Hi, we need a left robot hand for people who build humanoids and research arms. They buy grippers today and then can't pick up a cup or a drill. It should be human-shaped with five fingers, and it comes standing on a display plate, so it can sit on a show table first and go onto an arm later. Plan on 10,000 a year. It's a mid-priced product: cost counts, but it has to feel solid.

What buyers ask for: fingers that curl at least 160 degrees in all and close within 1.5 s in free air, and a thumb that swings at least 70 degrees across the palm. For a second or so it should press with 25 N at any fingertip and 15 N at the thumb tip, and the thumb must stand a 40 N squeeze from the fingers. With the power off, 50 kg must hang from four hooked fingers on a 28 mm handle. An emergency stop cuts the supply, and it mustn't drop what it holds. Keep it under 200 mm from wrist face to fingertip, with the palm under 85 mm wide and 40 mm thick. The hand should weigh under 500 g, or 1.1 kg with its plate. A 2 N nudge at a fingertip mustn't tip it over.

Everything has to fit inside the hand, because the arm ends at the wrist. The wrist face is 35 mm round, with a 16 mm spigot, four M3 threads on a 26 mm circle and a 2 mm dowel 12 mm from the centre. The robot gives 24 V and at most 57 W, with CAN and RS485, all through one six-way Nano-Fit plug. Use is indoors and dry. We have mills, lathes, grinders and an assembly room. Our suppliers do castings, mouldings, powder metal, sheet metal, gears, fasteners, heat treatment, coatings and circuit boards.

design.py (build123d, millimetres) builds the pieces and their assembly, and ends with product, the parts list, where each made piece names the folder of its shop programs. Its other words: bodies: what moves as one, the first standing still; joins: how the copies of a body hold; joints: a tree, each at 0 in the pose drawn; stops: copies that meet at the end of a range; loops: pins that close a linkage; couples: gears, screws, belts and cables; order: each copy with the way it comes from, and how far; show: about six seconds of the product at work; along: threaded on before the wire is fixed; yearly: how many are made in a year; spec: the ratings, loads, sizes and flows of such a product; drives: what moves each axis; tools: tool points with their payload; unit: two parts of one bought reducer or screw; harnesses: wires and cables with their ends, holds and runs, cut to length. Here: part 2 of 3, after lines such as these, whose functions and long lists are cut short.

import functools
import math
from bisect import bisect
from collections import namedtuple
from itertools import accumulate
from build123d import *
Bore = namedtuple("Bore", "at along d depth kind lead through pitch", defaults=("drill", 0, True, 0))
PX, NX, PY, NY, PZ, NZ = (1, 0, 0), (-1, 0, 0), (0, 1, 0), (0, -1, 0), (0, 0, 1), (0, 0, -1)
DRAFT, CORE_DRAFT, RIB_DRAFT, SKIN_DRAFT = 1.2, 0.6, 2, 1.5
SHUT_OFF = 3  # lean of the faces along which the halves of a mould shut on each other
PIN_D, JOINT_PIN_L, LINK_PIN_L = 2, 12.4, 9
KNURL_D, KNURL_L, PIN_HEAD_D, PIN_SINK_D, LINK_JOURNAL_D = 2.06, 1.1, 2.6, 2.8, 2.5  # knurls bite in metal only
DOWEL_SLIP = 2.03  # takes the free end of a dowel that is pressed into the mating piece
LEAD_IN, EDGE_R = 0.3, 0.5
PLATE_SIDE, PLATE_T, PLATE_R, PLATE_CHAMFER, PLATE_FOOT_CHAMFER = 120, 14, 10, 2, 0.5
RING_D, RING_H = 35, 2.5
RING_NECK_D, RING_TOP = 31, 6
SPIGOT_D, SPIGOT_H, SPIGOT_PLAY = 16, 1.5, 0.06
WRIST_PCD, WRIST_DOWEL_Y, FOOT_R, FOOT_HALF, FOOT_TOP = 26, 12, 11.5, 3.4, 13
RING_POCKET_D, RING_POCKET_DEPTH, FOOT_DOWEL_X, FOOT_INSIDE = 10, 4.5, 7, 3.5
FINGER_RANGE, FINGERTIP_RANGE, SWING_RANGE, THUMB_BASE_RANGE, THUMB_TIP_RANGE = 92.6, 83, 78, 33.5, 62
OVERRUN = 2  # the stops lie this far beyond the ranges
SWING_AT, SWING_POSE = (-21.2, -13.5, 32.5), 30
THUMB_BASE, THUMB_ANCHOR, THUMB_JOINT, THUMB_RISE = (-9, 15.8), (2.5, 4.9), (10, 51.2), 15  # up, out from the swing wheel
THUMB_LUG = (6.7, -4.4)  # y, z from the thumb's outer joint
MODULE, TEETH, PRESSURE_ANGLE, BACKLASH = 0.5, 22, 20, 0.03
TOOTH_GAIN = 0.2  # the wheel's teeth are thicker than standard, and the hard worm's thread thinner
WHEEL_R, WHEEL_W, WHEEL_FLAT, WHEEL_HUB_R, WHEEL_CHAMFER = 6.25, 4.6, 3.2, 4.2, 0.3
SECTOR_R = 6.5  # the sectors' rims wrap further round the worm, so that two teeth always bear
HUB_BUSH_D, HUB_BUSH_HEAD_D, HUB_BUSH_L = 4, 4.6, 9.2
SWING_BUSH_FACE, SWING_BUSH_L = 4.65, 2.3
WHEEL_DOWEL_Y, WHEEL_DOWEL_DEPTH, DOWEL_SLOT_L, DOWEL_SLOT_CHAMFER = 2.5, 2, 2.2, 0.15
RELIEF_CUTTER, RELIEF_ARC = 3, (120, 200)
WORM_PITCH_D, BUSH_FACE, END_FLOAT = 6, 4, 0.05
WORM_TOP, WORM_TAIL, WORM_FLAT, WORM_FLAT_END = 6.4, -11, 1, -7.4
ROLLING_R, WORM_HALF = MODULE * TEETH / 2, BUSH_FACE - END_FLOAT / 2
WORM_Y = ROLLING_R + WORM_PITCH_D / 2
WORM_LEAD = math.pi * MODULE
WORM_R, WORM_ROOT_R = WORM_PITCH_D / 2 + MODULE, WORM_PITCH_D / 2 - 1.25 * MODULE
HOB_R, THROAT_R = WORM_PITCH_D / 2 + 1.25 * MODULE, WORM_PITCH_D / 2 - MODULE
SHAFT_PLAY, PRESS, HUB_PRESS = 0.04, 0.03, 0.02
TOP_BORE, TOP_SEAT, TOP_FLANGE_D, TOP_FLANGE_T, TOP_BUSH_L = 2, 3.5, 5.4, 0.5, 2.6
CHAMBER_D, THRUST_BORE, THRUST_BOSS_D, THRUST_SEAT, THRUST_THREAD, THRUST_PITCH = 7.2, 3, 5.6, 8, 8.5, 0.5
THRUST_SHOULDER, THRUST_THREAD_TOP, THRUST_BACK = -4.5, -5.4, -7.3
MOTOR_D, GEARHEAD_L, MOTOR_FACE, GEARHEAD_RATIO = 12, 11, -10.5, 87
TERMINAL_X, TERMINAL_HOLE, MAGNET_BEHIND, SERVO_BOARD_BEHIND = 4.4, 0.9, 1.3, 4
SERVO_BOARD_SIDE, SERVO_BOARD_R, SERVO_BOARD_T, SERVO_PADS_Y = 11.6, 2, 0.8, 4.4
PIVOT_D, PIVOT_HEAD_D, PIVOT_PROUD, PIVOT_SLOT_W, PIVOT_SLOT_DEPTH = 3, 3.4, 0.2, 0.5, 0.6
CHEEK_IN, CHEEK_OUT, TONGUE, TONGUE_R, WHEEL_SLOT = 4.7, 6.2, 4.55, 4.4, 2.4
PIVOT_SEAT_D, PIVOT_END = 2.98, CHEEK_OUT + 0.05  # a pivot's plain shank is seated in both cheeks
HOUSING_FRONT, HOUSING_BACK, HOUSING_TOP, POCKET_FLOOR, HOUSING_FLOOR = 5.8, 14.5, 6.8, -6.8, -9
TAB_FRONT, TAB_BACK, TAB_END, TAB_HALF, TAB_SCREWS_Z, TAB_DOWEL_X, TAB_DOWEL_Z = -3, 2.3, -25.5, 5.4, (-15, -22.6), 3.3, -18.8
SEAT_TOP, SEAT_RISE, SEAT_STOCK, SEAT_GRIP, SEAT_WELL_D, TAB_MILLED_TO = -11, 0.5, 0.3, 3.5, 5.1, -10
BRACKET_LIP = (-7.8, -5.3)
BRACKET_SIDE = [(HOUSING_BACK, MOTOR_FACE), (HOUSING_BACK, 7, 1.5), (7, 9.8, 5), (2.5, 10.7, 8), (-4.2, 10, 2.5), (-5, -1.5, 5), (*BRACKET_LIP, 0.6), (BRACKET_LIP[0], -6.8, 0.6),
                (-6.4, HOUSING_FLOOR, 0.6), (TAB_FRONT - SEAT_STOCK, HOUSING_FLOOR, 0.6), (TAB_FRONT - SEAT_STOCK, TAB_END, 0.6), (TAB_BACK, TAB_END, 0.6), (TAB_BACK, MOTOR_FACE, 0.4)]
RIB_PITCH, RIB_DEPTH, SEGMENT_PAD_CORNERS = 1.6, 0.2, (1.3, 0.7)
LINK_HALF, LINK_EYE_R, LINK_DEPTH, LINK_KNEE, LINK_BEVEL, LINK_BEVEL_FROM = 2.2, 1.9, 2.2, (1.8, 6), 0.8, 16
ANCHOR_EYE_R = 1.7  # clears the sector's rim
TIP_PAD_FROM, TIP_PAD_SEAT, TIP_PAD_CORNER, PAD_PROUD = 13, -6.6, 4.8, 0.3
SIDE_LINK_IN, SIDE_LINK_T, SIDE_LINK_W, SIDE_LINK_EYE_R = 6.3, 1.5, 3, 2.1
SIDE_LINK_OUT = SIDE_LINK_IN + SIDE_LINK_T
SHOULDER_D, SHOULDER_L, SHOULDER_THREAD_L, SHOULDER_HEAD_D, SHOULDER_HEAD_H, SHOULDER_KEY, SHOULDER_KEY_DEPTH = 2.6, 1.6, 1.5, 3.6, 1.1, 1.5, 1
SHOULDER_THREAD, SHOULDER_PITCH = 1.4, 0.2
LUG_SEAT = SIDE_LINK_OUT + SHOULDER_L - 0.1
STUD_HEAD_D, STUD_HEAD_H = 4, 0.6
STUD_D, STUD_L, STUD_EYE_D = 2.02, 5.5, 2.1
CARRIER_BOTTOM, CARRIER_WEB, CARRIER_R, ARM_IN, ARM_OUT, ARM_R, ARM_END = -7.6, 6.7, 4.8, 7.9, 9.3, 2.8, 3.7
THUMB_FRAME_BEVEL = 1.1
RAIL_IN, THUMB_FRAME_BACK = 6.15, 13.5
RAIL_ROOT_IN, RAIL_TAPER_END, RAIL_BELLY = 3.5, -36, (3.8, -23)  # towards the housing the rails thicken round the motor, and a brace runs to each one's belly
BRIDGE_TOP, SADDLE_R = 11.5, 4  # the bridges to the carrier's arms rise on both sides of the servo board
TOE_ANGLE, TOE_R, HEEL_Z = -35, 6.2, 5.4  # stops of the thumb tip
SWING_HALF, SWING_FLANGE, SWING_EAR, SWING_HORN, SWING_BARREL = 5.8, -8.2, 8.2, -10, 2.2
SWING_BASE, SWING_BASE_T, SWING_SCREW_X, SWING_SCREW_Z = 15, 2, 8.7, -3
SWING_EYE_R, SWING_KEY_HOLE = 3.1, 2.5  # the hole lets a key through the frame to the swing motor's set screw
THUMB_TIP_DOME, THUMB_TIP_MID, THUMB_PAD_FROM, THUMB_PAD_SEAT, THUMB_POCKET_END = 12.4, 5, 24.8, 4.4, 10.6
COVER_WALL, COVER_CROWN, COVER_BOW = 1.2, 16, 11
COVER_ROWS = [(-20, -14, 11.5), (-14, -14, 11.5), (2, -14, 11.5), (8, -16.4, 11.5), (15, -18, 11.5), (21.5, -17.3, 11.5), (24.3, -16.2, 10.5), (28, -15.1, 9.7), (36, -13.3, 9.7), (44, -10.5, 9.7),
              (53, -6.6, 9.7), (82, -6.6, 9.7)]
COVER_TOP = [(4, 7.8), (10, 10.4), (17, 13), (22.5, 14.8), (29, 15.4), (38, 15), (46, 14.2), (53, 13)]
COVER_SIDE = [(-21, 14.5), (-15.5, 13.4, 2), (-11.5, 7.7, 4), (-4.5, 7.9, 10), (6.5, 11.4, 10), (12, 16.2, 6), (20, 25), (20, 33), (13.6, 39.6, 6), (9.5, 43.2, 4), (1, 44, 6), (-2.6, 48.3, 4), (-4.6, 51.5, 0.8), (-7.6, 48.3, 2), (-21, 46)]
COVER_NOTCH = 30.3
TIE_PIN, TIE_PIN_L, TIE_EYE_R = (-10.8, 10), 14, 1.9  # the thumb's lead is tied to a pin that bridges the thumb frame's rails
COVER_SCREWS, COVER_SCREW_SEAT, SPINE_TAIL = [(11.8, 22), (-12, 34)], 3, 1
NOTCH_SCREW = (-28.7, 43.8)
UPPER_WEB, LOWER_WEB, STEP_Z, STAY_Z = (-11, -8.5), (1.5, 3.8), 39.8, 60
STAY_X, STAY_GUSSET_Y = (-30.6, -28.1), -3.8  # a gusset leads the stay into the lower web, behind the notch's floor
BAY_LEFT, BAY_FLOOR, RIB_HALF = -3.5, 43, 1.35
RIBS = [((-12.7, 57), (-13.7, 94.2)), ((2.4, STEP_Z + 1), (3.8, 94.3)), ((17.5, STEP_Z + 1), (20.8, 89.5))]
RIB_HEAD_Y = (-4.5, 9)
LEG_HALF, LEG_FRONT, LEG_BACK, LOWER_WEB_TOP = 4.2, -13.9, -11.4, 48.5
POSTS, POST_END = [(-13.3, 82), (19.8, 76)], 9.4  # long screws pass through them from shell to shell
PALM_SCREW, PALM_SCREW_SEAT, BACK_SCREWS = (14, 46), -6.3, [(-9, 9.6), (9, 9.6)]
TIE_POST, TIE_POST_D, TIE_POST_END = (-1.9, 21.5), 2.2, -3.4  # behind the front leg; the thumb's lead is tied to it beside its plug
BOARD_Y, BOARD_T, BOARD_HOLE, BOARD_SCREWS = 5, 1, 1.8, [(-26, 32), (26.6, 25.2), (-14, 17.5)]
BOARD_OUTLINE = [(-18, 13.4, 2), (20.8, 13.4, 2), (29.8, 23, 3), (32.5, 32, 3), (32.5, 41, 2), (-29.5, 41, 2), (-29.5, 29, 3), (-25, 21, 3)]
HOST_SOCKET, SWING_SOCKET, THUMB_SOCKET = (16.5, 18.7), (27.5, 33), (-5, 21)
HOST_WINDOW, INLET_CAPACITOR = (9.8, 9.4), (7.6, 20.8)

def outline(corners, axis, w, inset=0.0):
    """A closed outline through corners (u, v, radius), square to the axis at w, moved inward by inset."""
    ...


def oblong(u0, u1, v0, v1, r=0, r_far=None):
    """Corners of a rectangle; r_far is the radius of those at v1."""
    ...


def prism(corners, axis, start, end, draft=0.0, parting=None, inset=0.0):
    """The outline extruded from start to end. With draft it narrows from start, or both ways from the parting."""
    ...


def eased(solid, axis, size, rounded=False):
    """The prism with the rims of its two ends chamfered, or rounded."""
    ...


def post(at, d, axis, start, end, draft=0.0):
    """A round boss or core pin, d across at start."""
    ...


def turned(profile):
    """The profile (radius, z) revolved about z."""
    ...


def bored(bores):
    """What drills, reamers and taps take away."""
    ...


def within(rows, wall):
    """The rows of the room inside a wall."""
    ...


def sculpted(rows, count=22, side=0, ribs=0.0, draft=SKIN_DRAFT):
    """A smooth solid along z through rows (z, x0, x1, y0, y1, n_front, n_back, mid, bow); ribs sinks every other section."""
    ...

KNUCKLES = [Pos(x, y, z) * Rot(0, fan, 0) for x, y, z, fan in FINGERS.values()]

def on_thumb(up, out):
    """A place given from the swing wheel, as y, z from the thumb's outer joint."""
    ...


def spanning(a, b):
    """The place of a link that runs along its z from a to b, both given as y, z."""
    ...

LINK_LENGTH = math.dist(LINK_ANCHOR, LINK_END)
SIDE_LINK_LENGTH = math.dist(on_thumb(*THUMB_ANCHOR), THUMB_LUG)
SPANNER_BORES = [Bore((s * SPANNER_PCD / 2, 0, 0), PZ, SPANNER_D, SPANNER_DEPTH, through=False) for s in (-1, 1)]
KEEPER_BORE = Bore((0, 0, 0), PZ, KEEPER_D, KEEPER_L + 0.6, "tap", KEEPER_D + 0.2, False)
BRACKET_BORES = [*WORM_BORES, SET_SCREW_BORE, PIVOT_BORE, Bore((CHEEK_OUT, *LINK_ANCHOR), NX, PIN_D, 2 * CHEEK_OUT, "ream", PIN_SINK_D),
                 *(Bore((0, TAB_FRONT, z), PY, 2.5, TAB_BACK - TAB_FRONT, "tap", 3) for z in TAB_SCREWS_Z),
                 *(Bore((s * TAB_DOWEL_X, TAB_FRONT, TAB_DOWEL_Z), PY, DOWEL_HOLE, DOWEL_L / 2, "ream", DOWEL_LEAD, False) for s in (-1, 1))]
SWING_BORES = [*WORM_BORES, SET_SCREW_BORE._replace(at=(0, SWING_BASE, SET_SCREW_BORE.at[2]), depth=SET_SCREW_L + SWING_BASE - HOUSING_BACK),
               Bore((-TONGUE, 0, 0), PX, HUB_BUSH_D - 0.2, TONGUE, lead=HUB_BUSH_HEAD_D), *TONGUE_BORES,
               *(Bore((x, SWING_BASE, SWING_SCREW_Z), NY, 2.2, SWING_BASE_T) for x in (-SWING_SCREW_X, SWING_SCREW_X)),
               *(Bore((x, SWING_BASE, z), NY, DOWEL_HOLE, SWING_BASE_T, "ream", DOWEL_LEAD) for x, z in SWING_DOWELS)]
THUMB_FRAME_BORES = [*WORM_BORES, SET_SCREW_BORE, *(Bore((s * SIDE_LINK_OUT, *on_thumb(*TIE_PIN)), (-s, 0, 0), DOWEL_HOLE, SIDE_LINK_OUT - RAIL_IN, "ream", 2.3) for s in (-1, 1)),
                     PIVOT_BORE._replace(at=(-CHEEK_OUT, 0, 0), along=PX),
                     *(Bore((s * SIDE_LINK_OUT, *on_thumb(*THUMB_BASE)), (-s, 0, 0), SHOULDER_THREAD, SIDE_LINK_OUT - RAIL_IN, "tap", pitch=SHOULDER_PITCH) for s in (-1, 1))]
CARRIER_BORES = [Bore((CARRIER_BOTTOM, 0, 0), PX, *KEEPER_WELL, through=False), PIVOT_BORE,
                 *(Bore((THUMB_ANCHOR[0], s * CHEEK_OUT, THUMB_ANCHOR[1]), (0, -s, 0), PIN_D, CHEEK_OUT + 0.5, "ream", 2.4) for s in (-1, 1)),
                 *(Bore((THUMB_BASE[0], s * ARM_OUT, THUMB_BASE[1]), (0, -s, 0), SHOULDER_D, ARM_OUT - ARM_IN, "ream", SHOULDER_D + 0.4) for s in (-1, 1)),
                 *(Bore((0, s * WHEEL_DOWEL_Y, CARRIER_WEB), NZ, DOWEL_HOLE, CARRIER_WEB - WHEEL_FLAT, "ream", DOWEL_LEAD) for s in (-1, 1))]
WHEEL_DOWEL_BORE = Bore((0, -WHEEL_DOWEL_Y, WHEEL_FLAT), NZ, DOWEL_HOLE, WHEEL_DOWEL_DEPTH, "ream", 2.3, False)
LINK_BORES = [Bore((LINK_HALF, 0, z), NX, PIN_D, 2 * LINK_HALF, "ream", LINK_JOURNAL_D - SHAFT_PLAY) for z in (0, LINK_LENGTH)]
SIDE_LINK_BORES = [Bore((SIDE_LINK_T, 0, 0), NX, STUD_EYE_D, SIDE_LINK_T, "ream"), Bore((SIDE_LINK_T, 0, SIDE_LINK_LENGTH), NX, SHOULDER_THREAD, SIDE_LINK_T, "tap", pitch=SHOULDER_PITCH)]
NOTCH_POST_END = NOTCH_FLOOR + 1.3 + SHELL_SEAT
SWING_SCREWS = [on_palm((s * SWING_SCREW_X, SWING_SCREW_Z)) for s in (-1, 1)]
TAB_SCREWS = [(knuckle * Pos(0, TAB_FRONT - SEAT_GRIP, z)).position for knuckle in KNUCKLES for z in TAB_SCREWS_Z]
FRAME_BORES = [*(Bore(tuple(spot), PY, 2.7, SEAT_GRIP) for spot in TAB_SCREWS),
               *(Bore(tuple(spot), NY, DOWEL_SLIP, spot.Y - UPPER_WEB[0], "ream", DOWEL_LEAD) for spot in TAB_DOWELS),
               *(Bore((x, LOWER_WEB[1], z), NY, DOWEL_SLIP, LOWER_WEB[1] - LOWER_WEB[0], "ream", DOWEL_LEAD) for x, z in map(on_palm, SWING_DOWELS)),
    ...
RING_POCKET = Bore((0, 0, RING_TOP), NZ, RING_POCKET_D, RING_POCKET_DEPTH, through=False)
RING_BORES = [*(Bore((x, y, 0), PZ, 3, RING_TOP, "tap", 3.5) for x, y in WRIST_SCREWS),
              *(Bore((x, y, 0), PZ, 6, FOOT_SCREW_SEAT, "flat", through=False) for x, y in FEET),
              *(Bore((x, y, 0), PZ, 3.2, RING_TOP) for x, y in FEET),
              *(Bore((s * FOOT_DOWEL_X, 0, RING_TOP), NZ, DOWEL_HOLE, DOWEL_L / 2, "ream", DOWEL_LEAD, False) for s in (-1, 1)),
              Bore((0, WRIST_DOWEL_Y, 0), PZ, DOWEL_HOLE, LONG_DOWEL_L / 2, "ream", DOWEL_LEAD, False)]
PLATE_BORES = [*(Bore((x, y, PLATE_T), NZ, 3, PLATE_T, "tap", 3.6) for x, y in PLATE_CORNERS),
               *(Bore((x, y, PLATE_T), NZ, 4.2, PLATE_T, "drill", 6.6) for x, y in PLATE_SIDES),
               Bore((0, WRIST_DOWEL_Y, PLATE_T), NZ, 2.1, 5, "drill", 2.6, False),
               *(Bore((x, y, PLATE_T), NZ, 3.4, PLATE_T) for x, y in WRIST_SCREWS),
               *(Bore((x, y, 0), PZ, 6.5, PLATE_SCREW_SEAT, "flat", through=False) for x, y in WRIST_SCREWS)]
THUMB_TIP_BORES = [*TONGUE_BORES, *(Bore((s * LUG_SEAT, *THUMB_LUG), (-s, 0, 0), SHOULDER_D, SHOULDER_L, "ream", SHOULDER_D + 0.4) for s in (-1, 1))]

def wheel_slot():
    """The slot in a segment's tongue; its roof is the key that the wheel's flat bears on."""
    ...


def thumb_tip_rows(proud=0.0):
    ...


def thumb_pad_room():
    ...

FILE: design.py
def thumb_socket():
    """The cored socket that keys the thumb's pad."""
    return prism([(-5.9, 3.7, 0.6), (-4.6, -1.3, 3), (4.6, -1.3, 3), (5.9, 3.7, 0.6)], "z", 34, THUMB_POCKET_END + 2.2, CORE_DRAFT)


def thumb_tip_core():
    """The core from the root."""
    ends = [outline([(-w, y0, 0.6), (w, y0, 0.6), (w - 0.9, y1, r), (0.9 - w, y1, r)], "z", z) for z, w, y0, y1, r in ((THUMB_POCKET_END - 1, 6.3, 5.7, 10.8, 3), (37, 4.8, 6.2, 9.1, 1.8))]
    return Solid.make_loft(ends, ruled=True)


def tongue_coring():
    return prism(oblong(-2.5, 2.5, 5.6, 9.8, 0.8), "y", HOUSING_FRONT, -0.8, 3)


def lug_recess(side):
    return post(THUMB_LUG, SHOULDER_HEAD_D + 0.3, "x", side * LUG_SEAT, side * 11)


def polar(r, angle):
    return r * math.cos(math.radians(angle)), r * math.sin(math.radians(angle))


def thumb_tongue():
    """Its heel meets the frame's wall when the thumb is open, and its toe the frame's two noses when it is shut."""
    lean, toe = math.tan(math.radians(OVERRUN)), TOE_ANGLE - THUMB_TIP_RANGE - OVERRUN
    side = [(-2.6, 12), (-3.2, 4.5, 3), (-TONGUE_R, 1.5, 2), (-TONGUE_R, -TONGUE_R, 4.35), (TONGUE_R, -TONGUE_R, 4.35), (TONGUE_R, HEEL_Z - 1.3, 0.8), *((HOUSING_FRONT - z * lean, z) for z in (HEEL_Z, 12))]
    toes = prism([polar(3.5, toe), polar(TOE_R, toe), polar(TOE_R, toe - 12), polar(3.5, toe - 55)], "x", LEAD_IN + 0.05 - TONGUE, TONGUE - LEAD_IN - 0.05)
    return (eased(prism(side, "x", -TONGUE - 0.1, TONGUE + 0.1), Axis.X, LEAD_IN + 0.1) & prism(oblong(-TONGUE, TONGUE, -9, 14), "y", -6, 7, CORE_DRAFT, parting=0)) + toes


def thumb_tip_casting():
    y, z = THUMB_LUG
    lug_in = SIDE_LINK_OUT + 0.12
    skirt = [(-6, THUMB_POCKET_END + 1.5), (1, 6, 3), (3.6, z), (9.8, z), (11.3, THUMB_POCKET_END - 0.5), (15, THUMB_POCKET_END - 0.3), (15, -10), (-6, -10)]
    with BuildPart() as tip:
        add(sculpted(thumb_tip_rows()))
        add([prism(skirt, "x", -11, 11), thumb_pad_room()], mode=Mode.SUBTRACT)
        add([Plane((s * lug_in, y, z), z_dir=(s, 0, 0)) * turned([(0, -0.5), (3.4, -0.5), (3.4, 2.2, 1), (0, 2.2)]) for s in (-1, 1)])
        add(prism([(-lug_in, -12), (lug_in, -12), (lug_in, z + 2.6), (CHEEK_OUT + 0.2, z + 11.5), (CHEEK_OUT + 0.2, THUMB_POCKET_END), (-CHEEK_OUT - 0.2, THUMB_POCKET_END), (-CHEEK_OUT - 0.2, z + 4), (-lug_in, z + 2.6)],
                  "y", -6, 15, -CORE_DRAFT, parting=THUMB_TIP_MID + 0.3), mode=Mode.SUBTRACT)
        add(thumb_tongue())
        add([thumb_socket(), thumb_tip_core(), wheel_slot()], mode=Mode.SUBTRACT)
        add([tongue_coring(), lug_recess(-1), lug_recess(1)], mode=Mode.SUBTRACT)
    return tip.part


def make_thumb_tip():
    with BuildPart() as tip:
        add(thumb_tip_casting())
        add(bored(THUMB_TIP_BORES), mode=Mode.SUBTRACT)
    return tip.part


def make_thumb_pad():
    with BuildPart() as pad:
        add(sculpted(thumb_tip_rows(PAD_PROUD)[2:], 47, ribs=RIB_DEPTH))
        add(thumb_pad_room(), mode=Mode.INTERSECT)
        add(thumb_socket())
    return pad.part


@functools.cache
def cover_body(side, wall=0.0, draft=SKIN_DRAFT):
    """Flanks with a bowed step, which meet the arched top in a crease."""
    flanks = [(out, bottom, 21, -half, half, 5.2, 5.2, 0, COVER_BOW * (0 < k < len(COVER_ROWS) - 1)) for k, (out, bottom, half) in enumerate(COVER_ROWS)]
    crown = [(out, -21, top, -COVER_CROWN, COVER_CROWN, 2.8, 2.8, -0.5 * side, 0) for out, top in COVER_TOP]
    if wall:
        flanks, crown = [(*row[:7], -0.3 * side, row[8]) for row in within(flanks, wall)], within(crown, wall)
        crown = [(crown[0][0] - 1, *crown[0][1:]), *crown[1:-1], (crown[-1][0] + 1, *crown[-1][1:])]
    return sculpted(flanks, 64, side, draft=draft) & sculpted(crown, 16, side, draft=draft)


def cover_holes(side):
    """What the mould's cavity half forms in a thumb cover."""
    holes = [post(THUMB_BASE, SHOULDER_HEAD_D + 0.7, "y", 9 * side, 13 * side, -3)]
    if side < 0:
        holes += [post(at, 2.9, "y", -COVER_SCREW_SEAT, -13, -CORE_DRAFT) + post(at, 1.6, "y", -4, 0.1) for at in COVER_SCREWS]
    return holes


def cover_notches():
    """The openings on top: where the thumb frame shows, and over the carrier."""
    lean = 5.2 * math.tan(math.radians(SHUT_OFF))  # the notch's end leans from the seam
    return [prism([(-5.2, COVER_NOTCH, 0.5), (0, COVER_NOTCH - lean), (5.2, COVER_NOTCH, 0.5), (5.2, 37), (6.4, 38), (6.4, 50), (-6.4, 50), (-6.4, 38), (-5.2, 37)], "x", 9, 20),
            prism([(-10, 8), (10, 8), (10, 14.7, 1.5), (0, 17.9, 15), (-10, 14.7, 1.5)], "x", 6, 20)]


def thumb_cover(side):
    bosses = [post(at, 3.4, "y", start * side, 12 * side, -DRAFT) for at, start in zip(COVER_SCREWS, (SPINE_TAIL, -1))]
    if side < 0:
        bosses += [post(at, 4.8, "y", 1 - COVER_SCREW_SEAT, -12, -DRAFT) for at in COVER_SCREWS]
    with BuildPart() as cover:
        add(cover_body(side))
        add(cover_body(side, COVER_WALL) - bosses, mode=Mode.SUBTRACT)
        add(prism(COVER_SIDE, "y", -0.5 * side, 13 * side, DRAFT), mode=Mode.INTERSECT)
        add(cover_notches(), mode=Mode.SUBTRACT)
        add(cover_holes(side), mode=Mode.SUBTRACT)
        if side > 0:
            add([post(at, 1.1, "y", -1, 5.3) for at in COVER_SCREWS], mode=Mode.SUBTRACT)
    return cover.part


def make_front_thumb_cover():
    return thumb_cover(-1)


def make_back_thumb_cover():
    return thumb_cover(1)


def make_plate():
    with BuildPart() as plate:
        with BuildSketch():
            RectangleRounded(PLATE_SIDE, PLATE_SIDE, PLATE_R)
        extrude(amount=PLATE_T)
        chamfer(plate.edges().group_by(Axis.Z)[-1], PLATE_CHAMFER)
        chamfer(plate.edges().group_by(Axis.Z)[0], PLATE_FOOT_CHAMFER)
        with Locations((0, 0, PLATE_T)):
            Hole(SPIGOT_D / 2, SPIGOT_H + 0.5)
        add(bored(PLATE_BORES), mode=Mode.SUBTRACT)
    return plate.part


def ring_profile():
    """Radius and z of the wrist ring's outside, from the spigot up."""
    spigot, flange, neck = (SPIGOT_D - SPIGOT_PLAY) / 2, RING_D / 2, RING_NECK_D / 2
    return [(spigot - 0.4, -SPIGOT_H), (spigot, 0.4 - SPIGOT_H), (spigot, 0), (flange - 0.3, 0), (flange, 0.3), (flange, RING_H), (neck, RING_H), (neck, RING_TOP - 0.5), (neck - 0.5, RING_TOP)]


def make_wrist_ring():
    with BuildPart() as ring:
        with BuildSketch(Plane.XZ):
            Polygon((0, -SPIGOT_H), *ring_profile(), (0, RING_TOP), align=None)
        revolve(axis=Axis.Z)
        add(bored([RING_POCKET, *RING_BORES]), mode=Mode.SUBTRACT)
    return ring.part


def frame_head(rib):
    """The end of a rib, which closes the gap between two knuckle brackets."""
    (x0, z0), (x, z) = rib
    lean, fall = (x - x0) / (z - z0), 0.022 * (x + 5)
    return [(x - 2.1 - 3.6 * lean, z - 3.6), (x + 2.1 - 3.6 * lean, z - 3.6), (x + 2.1, z - 2.1 * fall), (x - 2.1, z + 2.1 * fall)]


def tab_pad(knuckle):
    """Outline of the pad under a knuckle bracket's seat; it runs into the ribs beside it."""
    left, right, bottom = -6 if knuckle is KNUCKLES[0] else -8.2, 6 if knuckle is KNUCKLES[-1] else 8.2, TAB_END - 1
    return [(left, bottom, 1), (right, bottom, 1), (right, TAB_SCREWS_Z[0]), (5.8, SEAT_TOP, 1), (-5.8, SEAT_TOP, 1), (left, TAB_SCREWS_Z[0])]


def tab_seats(start, end, draft=0.0):
    """The raised seats of the four brackets, which are milled in one set-up."""
    return [knuckle * prism(oblong(-TAB_HALF, TAB_HALF, TAB_END, SEAT_TOP - 0.6, 1), "y", TAB_FRONT + start, TAB_FRONT + end, draft) for knuckle in KNUCKLES]


def seat_wells():
    """Wells for the screw heads under the higher seats."""
    return [post((spot.X, spot.Z), SEAT_WELL_D, "y", spot.Y, UPPER_WEB[0] - 0.5, -3) for spot in TAB_SCREWS if spot.Y > UPPER_WEB[0] + 0.1]


def head_reliefs():
    """The room ahead of the ribs' heads, where the die's front half reaches in to them."""
    return [prism(frame_head(rib), "y", RIB_HEAD_Y[0], UPPER_WEB[0] - 1, -SHUT_OFF) for rib in RIBS]


def motor_bay():
    """The room from the upper web's face backward, in which the finger motors lie; it widens toward the back."""
    return prism([(BAY_LEFT, BAY_FLOOR), (60, BAY_FLOOR), (60, 120), (-60, 120), (-60, STAY_Z + 1.5), (BAY_LEFT, STAY_Z - 1.4, 5)], "y", UPPER_WEB[0], POST_END + 1, -SHUT_OFF)


def upper_frame():
    """The web that stands ahead of the finger motors, with its windows, stay and ribs."""
    web = [(-32, STEP_Z + 1), (33.2, STEP_Z + 1), (35, 60, 20), (34.8, 75.5, 1), (20, 85.5, 20), (0, 91, 30), (-18, 89.5, 30), (-29.6, 85, 2), (-30.7, 77, 10), (-30.9, STAY_Z - 2)]
    windows = [oblong(-26, -17, 63, 70.5, 3), oblong(7.5, 14.5, 50, 70.5, 3), oblong(22.5, 29.5, 47, 64, 3)]
    with BuildPart() as upper:
        add(prism(web, "y", *UPPER_WEB, RIB_DRAFT))
        add([prism(window, "y", *UPPER_WEB, -RIB_DRAFT) for window in windows], mode=Mode.SUBTRACT)
        add(prism(oblong(*STAY_X, STAY_Z - 3, 77, 0, 0.8), "y", UPPER_WEB[0], LOWER_WEB[1], RIB_DRAFT))
        for (x0, z0), (x1, z1) in RIBS:
            rib = prism([(x0 - RIB_HALF, z0), (x0 + RIB_HALF, z0), (x1 + RIB_HALF, z1), (x1 - RIB_HALF, z1)], "y", UPPER_WEB[0], LOWER_WEB[1] - 0.2, RIB_DRAFT)
            add(rib.split(Plane.XY.offset(z1 - 3), Keep.BOTTOM))
        add(motor_bay(), mode=Mode.INTERSECT)
    return upper.part


def lower_frame():
    """The web that lies behind the swing drive, and the floor and side wall that step forward from it."""
    (front, back), face = LOWER_WEB, UPPER_WEB[0]
    web = [(-15, RING_TOP - 0.2), (15, RING_TOP - 0.2), (29.5, 21, 15), (35.5, 36, 15), (35.5, LOWER_WEB_TOP), (-26.3, LOWER_WEB_TOP, 3), (-28.4, STAY_Z), (-30.9, STAY_Z), (-33, 50, 5), (-32.6, 40, 20), (-26.5, 21, 15)]
    floor = prism([(face, STEP_Z + 0.5, 0.5), (back, STEP_Z - 0.1), (back, STAY_Z), (face, STAY_Z)], "x", -9, 36)
    gusset = [(back, NOTCH_SCREW[1]), (front, NOTCH_SCREW[1]), (STAY_GUSSET_Y, STAY_Z - 2, 5), (STAY_GUSSET_Y, STAY_Z), (back, STAY_Z)]
    with BuildPart() as lower:
        add(prism(web, "y", back, front, RIB_DRAFT))
        add(prism(oblong(*STAY_X, STEP_Z, STAY_Z + 1), "y", back, face, RIB_DRAFT) & prism(gusset, "x", -32, -27))
        add(prism(oblong(-5.9, 34.1, STEP_Z - 1, LOWER_WEB_TOP), "y", back, face, RIB_DRAFT) & floor)
        add(motor_bay(), mode=Mode.SUBTRACT)
    return lower.part


def leg_taper():
    return prism(oblong(-LEG_HALF, LEG_HALF, 0, 80), "y", LOWER_WEB[1], -16, SHUT_OFF)


def leg_back():
    """Side outline of the front leg's back, from its foot to the lower web."""
    heel = FOOT_HALF - FOOT_R
    return [(heel, RING_TOP - 0.35), (heel, FOOT_TOP + 2, 2), (LEG_BACK, 21, 8), (LEG_BACK, STEP_Z - 0.8, 3), (LOWER_WEB[1], STEP_Z - 0.2)]


def front_leg():
    """The leg that leads a hanging load past the swing motor to the wrist."""
    toe, web = -FOOT_R - 3, UPPER_WEB[0]
    side = [(toe, RING_TOP - 0.1), *leg_back(), (LOWER_WEB[1], STEP_Z + 1.5), (web + 0.5, STEP_Z + 1.5), (web + 0.5, 76), (LEG_FRONT, 48, 30), (LEG_FRONT, 21, 10), (toe, FOOT_TOP + 2, 10)]
    return prism(side, "x", -5, 5) & leg_taper()


def leg_slot():
    """The opening behind the front leg, through which the die's back half forms it."""
    side = leg_back()
    return prism([(side[0][0], 0), *side[1:], (LOWER_WEB[1], 0)], "x", -5, 5) & leg_taper()


def tail_pocket():
    """Room in the lower web for the solder tails of the host's socket."""
    x, z = HOST_SOCKET
    return prism(oblong(x - 5, x + 4.1, z - 3.7, z + 3.7, 1.2), "y", LOWER_WEB[0] + 0.5, LOWER_WEB[1] + 0.5, -SHUT_OFF)


def frame_casting():
    """The palm frame as it leaves the die."""
    front, back = LOWER_WEB
    foot = [(FOOT_INSIDE, RING_TOP - 0.3), (FOOT_R + FOOT_HALF, RING_TOP - 0.3), (FOOT_R + FOOT_HALF, FOOT_TOP, 1.5), (FOOT_R - FOOT_HALF, FOOT_TOP, 1.5), (FOOT_INSIDE, FOOT_TOP - 2.8)]
    with BuildPart() as frame:
        add([upper_frame(), lower_frame()])
        add(prism([(12.2, 8), (16.5, 8), (28.3, 20.6, 12), (34.8, 36.4, 12), (34.8, STEP_Z + 0.8), (32.4, STEP_Z + 0.8), (32.4, 36.8, 10), (26.4, 21.9, 10), (16.5, 11.4), (12.2, 11.4)], "y", front + 0.5, -5, RIB_DRAFT))
        add(prism([(-12.2, 8), (-16.2, 8), (-23.1, 17.5), (-20.3, 17.5), (-16, 11.4), (-12.2, 11.4)], "y", front + 0.5, -2.2, RIB_DRAFT))
        add([knuckle * prism(tab_pad(knuckle), "y", UPPER_WEB[0] - knuckle.position.Y, TAB_FRONT - SEAT_RISE, RIB_DRAFT) for knuckle in KNUCKLES])
        add(tab_seats(-SEAT_RISE - 0.2, SEAT_STOCK, RIB_DRAFT))
        add([*seat_wells(), *head_reliefs()], mode=Mode.SUBTRACT)
        add([prism(frame_head(rib), "y", *RIB_HEAD_Y, DRAFT) for rib in RIBS])
        add([post(at, 4.3, "y", UPPER_WEB[1] - 0.5, POST_END, DRAFT) for at in POSTS])
        add(post(PALM_SCREW, 4.4, "y", UPPER_WEB[1] - 0.5, PALM_SCREW_SEAT, DRAFT))
        add([post(at, 4.2, "y", back - 0.5, POST_END, DRAFT) for at in BACK_SCREWS])
        add([post(at, 4, "y", back - 0.5, BOARD_Y, DRAFT) for at in BOARD_SCREWS])
        add([post(at, 4.6, "y", back - 0.5, front + 3.1, DRAFT) for at in SWING_SCREWS])
        fillet([e for e in frame.edges().filter_by_position(Axis.Y, back - 0.01, back + 0.01) if e.is_closed], 0.5)
        add(post(NOTCH_SCREW, 4.4, "y", front + 0.5, NOTCH_POST_END, DRAFT))
        add([prism([(s * x, *rest) for x, *rest in foot], "y", back, -FOOT_HALF, DRAFT) for s in (-1, 1)])
        add(leg_slot(), mode=Mode.SUBTRACT)
        add(front_leg())
        add(prism([(11, 10), (17, 10), (26.2, 20.4), (23.2, 24, 2), (11, 24)], "y", front + 0.4, -0.3, RIB_DRAFT))
        add(tail_pocket(), mode=Mode.SUBTRACT)
        windows = [oblong(x - w / 2, x + w / 2, z - h / 2, z + h / 2, 1) for (x, z), w, h in ((INLET_CAPACITOR, 11, 9.6), (SWING_SOCKET, 6.2, 7.4), (THUMB_SOCKET, 6.2, 7.4))]
        add([prism(window, "y", back, -6, -DRAFT) for window in windows], mode=Mode.SUBTRACT)
        add(post(TIE_POST, TIE_POST_D, "y", LEG_BACK - 0.5, TIE_POST_END, DRAFT))
    return frame.part


def make_palm_frame():
    with BuildPart() as frame:
        add(frame_casting())
        split(bisect_by=Plane.XY.offset(RING_TOP))
        add(tab_seats(0, SEAT_STOCK), mode=Mode.SUBTRACT)
        add(bored(FRAME_BORES), mode=Mode.SUBTRACT)
    return frame.part


def wheel_pocket():
    """The room between a knuckle bracket's cheeks."""
    y, shut = BRACKET_LIP[0], math.radians(FINGER_RANGE + OVERRUN)
    stop = [(u, -(TONGUE_R + u * math.cos(shut)) / math.sin(shut)) for u in (-10, y + 1.75)]  # the shut finger's tongue lies on the lip's top
    side = [(y + 1.8, POCKET_FLOOR, 0.5), (HOUSING_FRONT - 0.08, POCKET_FLOOR, 0.5), (HOUSING_FRONT + 0.08, HOUSING_TOP), (16, HOUSING_TOP), (16, 12), (-10, 12), *stop]
    return prism(side, "x", -6, 6) & prism(oblong(-CHEEK_IN + 0.07, CHEEK_IN - 0.07, -11, 17), "z", POCKET_FLOOR, 13, -CORE_DRAFT)

def bracket_casting():
    front = [(CHEEK_OUT + 0.5, 12), (CHEEK_OUT + 0.5, MOTOR_FACE), (TAB_HALF, TAB_SCREWS_Z[0], 3), (TAB_HALF, TAB_DOWEL_Z - 2, 2), (3, TAB_END - 0.5)]
    with BuildPart() as bracket:
        add(eased(prism(BRACKET_SIDE, "x", -CHEEK_OUT, CHEEK_OUT, CORE_DRAFT, parting=0), Axis.X, EDGE_R, rounded=True))
        add(prism(oblong(-CHEEK_OUT - 0.05, CHEEK_OUT + 0.05, BRACKET_LIP[0] - 0.05, HOUSING_BACK + 0.05, 2.2, 4.5), "z", TAB_END - 1, 12), mode=Mode.INTERSECT)
        add(prism([*front, *((-x, *rest) for x, *rest in reversed(front))], "y", -10, 16), mode=Mode.INTERSECT)
        add(prism([(10.2, 12), (11.4, HOUSING_TOP), (16, HOUSING_TOP), (16, 12)], "x", -7, 7), mode=Mode.SUBTRACT)
        add(wheel_pocket(), mode=Mode.SUBTRACT)
    return bracket.part


def make_knuckle_bracket():
    with BuildPart() as bracket:
        add(bracket_casting())
        add(prism(oblong(-7, 7, TAB_END - 1, TAB_MILLED_TO), "y", TAB_FRONT, TAB_FRONT - 1), mode=Mode.SUBTRACT)
        add(bored(BRACKET_BORES), mode=Mode.SUBTRACT)
    return bracket.part


def swing_slot():
    return prism(oblong(-WHEEL_SLOT, WHEEL_SLOT, POCKET_FLOOR + 0.2, 9), "y", HOUSING_FRONT, -5, -CORE_DRAFT)


def swing_stop(block, swing):
    """The block, cut back to where the ends of the carrier's arms stand at that swing."""
    return block - Rot(SWING_POSE + swing, 0, 0) * prism(oblong(-15, 15, -15, 15), "z", ARM_END, 20)


def swing_casting():
    ears, base, eye = SWING_SCREW_X + 2.4, SWING_BASE - SWING_BASE_T, SWING_EYE_R
    side = [(SWING_EAR, MOTOR_FACE), (SWING_EAR, SWING_FLANGE), (ears, SWING_SCREW_Z - 2, 2), (ears, SWING_SCREW_Z + 2, 2), (CHEEK_OUT, HOUSING_TOP + 1.1, 0.3), (-CHEEK_OUT, HOUSING_TOP + 1.1, 0.3),
            (-ears, SWING_SCREW_Z + 2, 2), (-ears, SWING_SCREW_Z - 2, 2), (SWING_HORN, SWING_FLANGE), (SWING_HORN, MOTOR_FACE)]
    lugs = [(6.5, eye + 0.1), (-eye, eye, eye - 0.02), (-eye, -1.7, eye - 0.02), (3.6, -7.3), (6.5, -7.3)]
    with BuildPart() as bracket:
        add(prism(side, "y", SWING_BASE, base))
        add(prism(oblong(-SWING_HALF, SWING_HALF, MOTOR_FACE, HOUSING_TOP, 0, 1.5), "y", base, HOUSING_FRONT, CORE_DRAFT))
        add(prism([(5, HOUSING_TOP - 1.8), (7.3, HOUSING_TOP + 0.5), (5, HOUSING_TOP + 0.5)], "x", 1.2, 7), mode=Mode.SUBTRACT)  # clears the link stud
        add(prism([(-5.6, base), (-5.4, SWING_BARREL, 5.3), (5.4, SWING_BARREL, 5.3), (5.6, base)], "z", MOTOR_FACE, POCKET_FLOOR + 0.4))
        add(prism(oblong(3.4, SWING_EAR, MOTOR_FACE, SWING_FLANGE, 0, 0.5), "y", base, SWING_BARREL + 0.6, CORE_DRAFT))
        add(swing_stop(prism(oblong(SWING_HORN, -2.8, MOTOR_FACE, SWING_FLANGE, 0, 0.8), "y", base, -2, CORE_DRAFT), SWING_RANGE + OVERRUN))
        add(swing_stop(prism(oblong(-SWING_HALF, -2.5, 4.8, HOUSING_TOP + 1.1, 0, 0.4), "y", base, HOUSING_FRONT - 0.5, CORE_DRAFT), -OVERRUN))
        add(eased(prism(lugs, "x", -TONGUE - 0.1, TONGUE + 0.1), Axis.X, LEAD_IN + 0.1) & prism(oblong(-TONGUE - 0.05, TONGUE + 0.05, -10, 10), "y", 6.5, -4, CORE_DRAFT))
        add(swing_slot(), mode=Mode.SUBTRACT)
    return bracket.part


def make_swing_bracket():
    with BuildPart() as bracket:
        add(swing_casting())
        add(bored(SWING_BORES), mode=Mode.SUBTRACT)
    return bracket.part


def carrier_moulding():
    x, z = THUMB_BASE
    side = [(CHEEK_OUT, -6), (CHEEK_OUT, 2.7, 0.8), (4.2, CARRIER_WEB, 0.8), (CARRIER_BOTTOM, CARRIER_WEB, 0.6), (CARRIER_BOTTOM, -6), (-CHEEK_IN, -6), (-CHEEK_IN, WHEEL_FLAT), (CHEEK_IN, WHEEL_FLAT), (CHEEK_IN, -6)]
    arm = [(-2.2, ARM_END, 0.4), (x + 0.4, ARM_END, 0.4), (x + 0.3, 4.6, 0.4), (x - 2, 4.6, 0.4), (x - 2, 6.7, 0.6), (x - 1, 7.7, 1), (x - ARM_R - 0.5, z + ARM_R, 2.7), (x + ARM_R - 0.8, z + ARM_R, 2.7), (-2.2, CARRIER_WEB - 0.3, 1)]
    bridge = [(CARRIER_BOTTOM + 0.2, 3.8, 0.5), (-2.4, 3.8, 0.5), (-2.4, CARRIER_WEB - 0.3, 1), (-4.4, BRIDGE_TOP, 0.5), (CARRIER_BOTTOM + 0.3, BRIDGE_TOP, 0.5)]
    saddle = [(-SIDE_LINK_IN, BRIDGE_TOP + 1), (-RAIL_IN, CARRIER_WEB - 0.2, SADDLE_R), (RAIL_IN, CARRIER_WEB - 0.2, SADDLE_R), (SIDE_LINK_IN, BRIDGE_TOP + 1)]
    with BuildPart() as carrier:
        add(prism(side, "y", -7, 7, 0.5, parting=0))
        add(prism([(-CHEEK_OUT, 9), (-CHEEK_OUT, 1.5, 3), (-3.6, -CARRIER_R, 4.5), (3.6, -CARRIER_R, 4.5), (CHEEK_OUT, 1.5, 3), (CHEEK_OUT, 9)], "x", -10, 10), mode=Mode.INTERSECT)
        add(prism(bridge, "y", -ARM_IN - 0.5, ARM_IN + 0.5, 0.5, parting=0) - prism(saddle, "x", -10, 0))
        add([prism(arm, "y", s * ARM_IN, s * ARM_OUT) for s in (-1, 1)])
    return carrier.part


def make_thumb_carrier():
    with BuildPart() as carrier:
        add(carrier_moulding())
        add(bored(CARRIER_BORES), mode=Mode.SUBTRACT)
    return carrier.part


def thumb_pocket():
    """The room between the thumb frame's cheeks, round the noses that stop the tip."""
    side = [(-11, POCKET_FLOOR - 0.2), (HOUSING_FRONT, POCKET_FLOOR, 0.5), (HOUSING_FRONT, HOUSING_TOP + 0.1), (16, HOUSING_TOP + 0.2), (16, 13), (-11, 13)]
    nose = [polar(TONGUE_R + 0.3, TOE_ANGLE), polar(8, TOE_ANGLE), (HOUSING_FRONT + 0.7, -0.5), polar(TONGUE_R + 0.3, TOE_ANGLE + 14)]
    noses = [prism(nose, "x", s * (WHEEL_SLOT + 0.2), s * 7) for s in (-1, 1)]
    return (prism(side, "x", -6, 6) & prism(oblong(-CHEEK_IN + 0.14, CHEEK_IN - 0.14, -9, 14), "y", 16, -12, -0.5)) - noses


def thumb_motor_room():
    """The room between the thumb frame's rails: round at the gearhead, and flat-sided at the servo board."""
    half = [(RAIL_ROOT_IN, MOTOR_FACE), (RAIL_IN, RAIL_TAPER_END), (RAIL_IN, -50)]
    return prism([*half, *((-x, z) for x, z in reversed(half))], "y", 0, HOUSING_BACK + 2) + post((0, WORM_Y), 2 * RAIL_IN, "z", MOTOR_FACE, RAIL_TAPER_END)


def thumb_frame_moulding():
    (y, z), eye, pin, back, floor = on_thumb(*THUMB_BASE), on_thumb(*COVER_SCREWS[0]), on_thumb(*TIE_PIN), THUMB_FRAME_BACK, HOUSING_FLOOR
    side = [(HOUSING_BACK, MOTOR_FACE), (HOUSING_BACK, -7, 1), (back, -4, 1), (back, 8, 1.5), (5, 8.2, 6), (-1.5, 10.2, 3), (-5.3, 8.4, 2.8), (-4.1, -0.2, 3), (-8.2, -4.8, 1.2), (-7.2, floor),
            (1, floor, 0.6), (2.2, MOTOR_FACE, 0.8)]
    spine = [(-6.4, floor + 0.5), (-6.2, -10.6), (-7.4, -11, 0.4), (-10, -17.4, 0.5), (-9.6, -18.7), (-7.8, -19), (-4.8, -11.5, 2), (-4.8, floor + 0.5)]
    tail = [(-8.7, -17.5), (eye[0] - 1.5, eye[1] + 1.5, 2), (eye[0] - 1.5, eye[1] - 1.6, 1.4), (eye[0] + 1.6, eye[1] - 1.6, 1.4), (-2, floor + 0.5), (-5.6, floor + 0.5), (-5.6, -12)]
    rail = [(back - 0.7, -3.4), (10.4, -3.4, 0.6), (7, -11, 3), (*RAIL_BELLY, 3), (y - ARM_R + 0.4, z - ARM_R, 2.7), (y + ARM_R, z - ARM_R, 2.7), (back - 0.1, -12, 10)]
    brace = [(1.6, floor + 0.5), (5, floor + 0.5), (5, -14.5, 0.5), (WORM_Y, -14.5), (WORM_Y, RAIL_BELLY[1] - 3), (RAIL_BELLY[0] + 0.8, RAIL_BELLY[1] - 3)]
    tie_eye = [(y - TIE_EYE_R, z), (pin[0] - TIE_EYE_R, pin[1] - TIE_EYE_R, TIE_EYE_R - 0.1), (pin[0] + TIE_EYE_R, pin[1] - TIE_EYE_R, TIE_EYE_R - 0.1), (y + TIE_EYE_R, z)]
    bevel = [(CHEEK_OUT - THUMB_FRAME_BEVEL - 1, floor - 1), (CHEEK_OUT + 1, floor - 1), (CHEEK_OUT + 1, floor + THUMB_FRAME_BEVEL + 1)]
    with BuildPart() as frame:
        add(eased(prism(side, "x", -CHEEK_OUT, CHEEK_OUT, 0.5, parting=0), Axis.X, EDGE_R, rounded=True))
        add([prism([(s * x, height) for x, height in bevel], "y", -9, 0.4) for s in (-1, 1)], mode=Mode.SUBTRACT)
        add(eased(prism(spine, "x", -5, 5, 0.5, parting=0), Axis.X, LEAD_IN))
        add(prism(tail, "x", -SPINE_TAIL, SPINE_TAIL))
        for corners, outside in ((rail, SIDE_LINK_OUT), (tie_eye, SIDE_LINK_OUT), (brace, CHEEK_OUT)):
            add([prism(corners, "x", s * RAIL_ROOT_IN, s * outside) - thumb_motor_room() for s in (-1, 1)])
        add([thumb_pocket(), post(eye, 1.6, "x", -2, 2)], mode=Mode.SUBTRACT)
    return frame.part


def make_thumb_frame():
    with BuildPart() as frame:
        add(thumb_frame_moulding())
        add(bored(THUMB_FRAME_BORES), mode=Mode.SUBTRACT)
    return frame.part


def link_moulding():
    y, z = LINK_KNEE
    half = LINK_DEPTH / 2
    front = spanning((y - half, z), (-half, LINK_LENGTH))
    bevel = [(LINK_HALF - LINK_BEVEL - 1, -1), (LINK_HALF + 1, -1), (LINK_HALF + 1, LINK_BEVEL + 1)]
    with BuildPart() as link:
        with BuildSketch(Plane.YZ):
            Polygon((half, 0), (y + half, z), (half, LINK_LENGTH), (-half, LINK_LENGTH), (y - half, z), (-half, 0), align=None)
            Circle(ANCHOR_EYE_R)
            with Locations((0, LINK_LENGTH)):
                Circle(LINK_EYE_R)
        extrude(amount=LINK_HALF, both=True)
        fillet([e for e in link.edges().filter_by(Axis.X) if 0.5 < e.center().Z < LINK_LENGTH - 0.5], 1.5)
        chamfer([e for face in link.faces().filter_by(Axis.X) for e in face.edges()], 0.2)
        add([front * prism([(s * x, depth) for x, depth in bevel], "z", LINK_BEVEL_FROM - z, LINK_LENGTH - z - LINK_EYE_R - 0.6) for s in (-1, 1)], mode=Mode.SUBTRACT)
    return link.part


def make_finger_link():
    with BuildPart() as link:
        add(link_moulding())
        add(bored(LINK_BORES), mode=Mode.SUBTRACT)
    return link.part


def side_link_outline():
    """Across, along and radius of the thumb link's blank."""
    r, half, far = SIDE_LINK_EYE_R, SIDE_LINK_W / 2, SIDE_LINK_LENGTH
    side = [(r, -r, r - 0.05), (r, 1.5, 2), (half, 3.5, 2), (half, far - 3.5, 2), (r, far - 1.5, 2), (r, far + r, r - 0.05)]
    return [*side, *((-y, z, radius) for y, z, radius in reversed(side))]


def make_thumb_link():
    with BuildPart() as link:
        extrude(Face(outline(side_link_outline(), "x", 0)), SIDE_LINK_T, dir=PX)
        add(bored(SIDE_LINK_BORES), mode=Mode.SUBTRACT)
    return link.part


def tooth_gap(x):
    """The gap between two teeth of a wheel, in the plane at x: all that the worm hob's thread sweeps as the wheel rolls past."""
    floor = WORM_Y - math.sqrt(HOB_R ** 2 - x * x)

    def swept(r, angle, side):
        """The angle on the wheel of the point that the hob's flank touches at r and angle."""
        ahead = WORM_Y - r * math.cos(angle)
        flank = WORM_LEAD * math.atan2(x, ahead) / math.tau + side * hob_thread(math.hypot(ahead, x)) / 2
        return angle + (flank - r * math.sin(angle)) / ROLLING_R

    def spot(r, side):
        angle = side * max(side * swept(r, math.acos(floor / r) * k / 50, side) for k in range(-50, 51))
        return x, r * math.cos(angle), r * math.sin(angle)

    low, high = ([spot(floor + (SECTOR_R + 0.15 - floor) * (k / 5) ** 1.5, side) for k in range(6)] for side in (-1, 1))
    return Wire([Edge.make_spline(low, parameters=list(range(6))), Edge.make_line(low[-1], high[-1]), Edge.make_spline(high[::-1], parameters=list(range(6))), Edge.make_line(high[0], low[0])])


@functools.cache
def worm_wheel(radius):
    """A throated wheel, which wraps the worm and touches it along a line on each tooth, with its key flat."""
    gap = Solid.make_loft([tooth_gap((WHEEL_W / 2 + 0.1) * k / 3) for k in range(-3, 4)])
    with BuildPart() as wheel:
        with BuildSketch() as blank:
            Rectangle(WHEEL_W, radius, align=(Align.CENTER, Align.MIN))
            chamfer(blank.vertices().group_by(Axis.Y)[-1], WHEEL_CHAMFER)
            with Locations((0, WORM_Y)):
                Circle(THROAT_R, mode=Mode.SUBTRACT)
        revolve(axis=Axis.X)
        add([Rot(360 * k / TEETH, 0, 0) * gap for k in range(TEETH)], mode=Mode.SUBTRACT)
        split(bisect_by=Plane.XY.offset(WHEEL_FLAT), keep=Keep.BOTTOM)
    return wheel.part


def wheel_bore(d):
    return Bore((WHEEL_W / 2, 0, 0), NX, d, WHEEL_W, "ream", d + 0.6)


def make_swing_wheel():
    """Its flat lies on the carrier. One dowel is pressed in, and the other holds it square in a slot."""
    with BuildPart() as wheel:
        add(worm_wheel(WHEEL_R))
        add(bored([wheel_bore(PIVOT_D), WHEEL_DOWEL_BORE]), mode=Mode.SUBTRACT)
        mouth = Plane((0, WHEEL_DOWEL_Y, WHEEL_FLAT), x_dir=PY, z_dir=PZ)
        with BuildSketch(mouth):
            SlotOverall(DOWEL_SLOT_L, DOWEL_SLIP)
        extrude(amount=-WHEEL_DOWEL_DEPTH, mode=Mode.SUBTRACT)
        chamfer(wheel.edges(Select.LAST).group_by(Axis.Z)[-1], DOWEL_SLOT_CHAMFER)
    return wheel.part


def make_worm_sector():
    with BuildPart() as sector:
        add(worm_wheel(SECTOR_R))
        with BuildSketch(Plane.YZ):
            SlotArc(Edge.make_circle(WHEEL_HUB_R + RELIEF_CUTTER / 2, Plane.XY, *RELIEF_ARC), RELIEF_CUTTER)
        extrude(amount=WHEEL_W, both=True, mode=Mode.SUBTRACT)
        add(bored([wheel_bore(HUB_BUSH_D)]), mode=Mode.SUBTRACT)  # the flat carries the torque; the hub bush holds it against its segment
    return sector.part


def worm_profile():
    """Radius and z of the worm's blank, from its tail up."""
    tail, top, collar = (THRUST_BORE - SHAFT_PLAY) / 2, (TOP_BORE - SHAFT_PLAY) / 2, WORM_ROOT_R - 0.15
    return [(tail - 0.3, WORM_TAIL), (tail, WORM_TAIL + 0.3), (tail, -WORM_HALF), (collar, -WORM_HALF), (WORM_R, 0.8 - WORM_HALF), (WORM_R, WORM_HALF - 0.8), (collar, WORM_HALF), (top, WORM_HALF),
            (top, WORM_TOP - 0.3), (top - 0.3, WORM_TOP)]


def worm_gap(r):
    """Width of the worm's groove at radius r."""
    return WORM_LEAD / 2 + TOOTH_GAIN + BACKLASH + 2 * (r - WORM_PITCH_D / 2) * math.tan(math.radians(PRESSURE_ANGLE))


def hob_thread(r):
    """Thickness at radius r of the hob that cuts the wheels: the worm's thread and the backlash."""
    return WORM_LEAD + BACKLASH - worm_gap(r)


def make_worm():
    """One right-hand start."""
    groove = Face(outline([(r, s * worm_gap(r) / 2) for r, s in ((WORM_ROOT_R, -1), (WORM_R + 0.2, -1), (WORM_R + 0.2, 1), (WORM_ROOT_R, 1))], "y", 0))
    turn = Solid.sweep(groove, Wire([Edge.make_helix(WORM_LEAD, WORM_LEAD, WORM_PITCH_D / 2)]), is_frenet=True)
    with BuildPart() as worm:
        with BuildSketch(Plane.YZ):
            Polygon((0, WORM_TAIL), *worm_profile(), (0, WORM_TOP), align=None)
        revolve(axis=Axis.Z)
        for k in range(-3, 3):
            add(Pos(0, 0, k * WORM_LEAD) * turn, mode=Mode.SUBTRACT)
        add(prism(oblong(WORM_FLAT, 3, -3, 3), "z", WORM_TAIL, WORM_FLAT_END), mode=Mode.SUBTRACT)
    return worm.part


def top_bush_profile():
    seat = (TOP_SEAT + PRESS) / 2
    return [(TOP_FLANGE_D / 2, 0), (TOP_FLANGE_D / 2, TOP_FLANGE_T), (seat, TOP_FLANGE_T), (seat, TOP_BUSH_L - 0.3), (seat - 0.15, TOP_BUSH_L)]


def thrust_bush_profile():
    """From its back: thread, pilot, the shoulder that it is screwed home on, and the boss that the worm bears on."""
    thread, pilot, boss = THRUST_THREAD / 2, (THRUST_SEAT - SHAFT_PLAY) / 2, THRUST_BOSS_D / 2
    top, shoulder, face = (z - THRUST_BACK for z in (THRUST_THREAD_TOP, THRUST_SHOULDER, -BUSH_FACE))
    return [(thread, 0), (thread, top - 0.25), (pilot, top), (pilot, shoulder - 0.1), (pilot - 0.1, shoulder), (boss, shoulder), (boss, face)]


def headed_bush_profile(length, proud, lead):
    """From its countersunk head, which stands proud as a thrust face."""
    head, seat = HUB_BUSH_HEAD_D / 2, (HUB_BUSH_D + HUB_PRESS) / 2
    return [(head, 0), (head, proud), (seat, proud + head - seat), (seat, length - lead), (seat - 0.15, length)]


def hub_bush_profile():
    return headed_bush_profile(HUB_BUSH_L, HUB_BUSH_L / 2 - TONGUE, 0.5)


def swing_bush_profile():
    return headed_bush_profile(SWING_BUSH_L, SWING_BUSH_FACE - TONGUE, LEAD_IN)


def bush(bore, profile):
    with BuildPart() as piece:
        with BuildSketch(Plane.XZ):
            Polygon((bore / 2, 0), *profile, (bore / 2, profile[-1][1]), align=None)
        revolve(axis=Axis.Z)
    return piece.part


def make_top_bush():
    return bush(TOP_BORE, top_bush_profile())


def make_thrust_bush():
    with BuildPart() as piece:
        add(bush(THRUST_BORE, thrust_bush_profile()))
        add(bored(SPANNER_BORES), mode=Mode.SUBTRACT)
    return piece.part


def make_hub_bush():
    return bush(PIVOT_D, hub_bush_profile())


def make_swing_bush():
    return bush(PIVOT_D, swing_bush_profile())


def pivot_profile():
    """The pivot screw, from its tapped end: shank, the collar that is tight in the near cheek, and the countersunk head."""
    shank, collar, head = (PIVOT_D - SHAFT_PLAY) / 2, PIVOT_D / 2, PIVOT_HEAD_D / 2
    inner, outer = PIVOT_END + CHEEK_IN, PIVOT_END + CHEEK_OUT
    return [(0, 0), (shank - 0.15, 0), (shank, 0.2), (shank, inner), (collar, inner + 0.1), (collar, outer + collar - head), (head, outer), (head, outer + PIVOT_PROUD), (0, outer + PIVOT_PROUD)]


def shoulder_profile(tip_d=SHOULDER_THREAD):
    """The thumb's shoulder screw, with its shoulder at z = 0."""
    top, head = SHOULDER_L + SHOULDER_HEAD_H, SHOULDER_HEAD_D / 2
    return [(0, -SHOULDER_THREAD_L), (tip_d / 2 - 0.1, -SHOULDER_THREAD_L), (tip_d / 2, 0.1 - SHOULDER_THREAD_L), (tip_d / 2, 0), ((SHOULDER_D - SHAFT_PLAY) / 2, 0), ((SHOULDER_D - SHAFT_PLAY) / 2, SHOULDER_L),
            (head, SHOULDER_L), (head, top - 0.3), (head - 0.3, top), (0, top)]


def stud_profile():
    """The link stud, with the underside of its head at z = 0."""
    shank, head = STUD_D / 2, STUD_HEAD_D / 2
    return [(0, -STUD_L), (shank - 0.2, -STUD_L), (shank, 0.4 - STUD_L), (shank, 0), (head, 0), (head, STUD_HEAD_H - 0.2), (head - 0.2, STUD_HEAD_H), (0, STUD_HEAD_H)]


def pin_profile(length, head_d, head_l):
    """A finger's pin, from its tip: journal, knurl, and the cone under its head that stops it in a countersink."""
    shank, knurl, head = (PIN_D - SHAFT_PLAY) / 2, KNURL_D / 2, head_d / 2
    seat = length - head_l - (head - knurl)
    return [(0, 0), (shank - 0.3, 0), (shank, 0.4), (shank, seat - KNURL_L), (knurl, seat - KNURL_L + 0.1), (knurl, seat), (head, length - head_l), (head, length), (0, length)]


def joint_pin_profile():
    return pin_profile(JOINT_PIN_L, PIN_HEAD_D, (PIN_SINK_D - PIN_HEAD_D) / 2)


def link_pin_profile():
    """Knurled into the steel link; its long head and its tip turn in the fingertip."""
    return pin_profile(LINK_PIN_L, LINK_JOURNAL_D - SHAFT_PLAY, LINK_PIN_L / 2 - LINK_HALF)


def knurled_pin(profile):
    with BuildPart() as pin:
        with BuildSketch(Plane.XZ):
            Polygon(*profile, align=None)
        revolve(axis=Axis.Z)
    return pin.part


def make_joint_pin():
    return knurled_pin(joint_pin_profile())


def make_link_pin():
    return knurled_pin(link_pin_profile())


def make_pivot_screw():
    with BuildPart() as screw:
        with BuildSketch(Plane.XZ):
            Polygon(*pivot_profile(), align=None)
        revolve(axis=Axis.Z)
        with BuildSketch(screw.faces().sort_by(Axis.Z)[-1]):
            Rectangle(2 * PIVOT_D, PIVOT_SLOT_W)
        extrude(amount=-PIVOT_SLOT_DEPTH, mode=Mode.SUBTRACT)
        add(bored([KEEPER_BORE]), mode=Mode.SUBTRACT)
    return screw.part


def stepped_screw():
    with BuildPart() as screw:
        with BuildSketch(Plane.XZ):
            Polygon(*shoulder_profile(), align=None)
        revolve(axis=Axis.Z)
        with BuildSketch(Plane.XY.offset(SHOULDER_L + SHOULDER_HEAD_H)):
            RegularPolygon(SHOULDER_KEY / 2, 6, major_radius=False)
        extrude(amount=-SHOULDER_KEY_DEPTH, mode=Mode.SUBTRACT)
    return screw.part


def make_shoulder_screw():
    return stepped_screw()


def make_base_screw():
    return stepped_screw()


def make_link_stud():
    with BuildPart() as stud:
        with BuildSketch(Plane.XZ):
            Polygon(*stud_profile(), align=None)
        revolve(axis=Axis.Z)
    return stud.part


def make_servo_board():
    """Bridge, processor and Hall encoder of one drive, soldered to the motor's terminals."""
    with BuildPart() as board:
        with BuildSketch():
            RectangleRounded(SERVO_BOARD_SIDE, SERVO_BOARD_SIDE, SERVO_BOARD_R)
            with Locations((-TERMINAL_X, 0), (TERMINAL_X, 0)):
                Circle(TERMINAL_HOLE / 2, mode=Mode.SUBTRACT)
        extrude(amount=SERVO_BOARD_T)
    return board.part


def make_main_board():
    with BuildPart() as board:
        extrude(Face(outline([(x, -z, r) for x, z, r in BOARD_OUTLINE], "z", 0)), BOARD_T, dir=PZ)
        with Locations(*((x, -z) for x, z in BOARD_SCREWS)):
            Hole(BOARD_HOLE / 2)
    return board.part
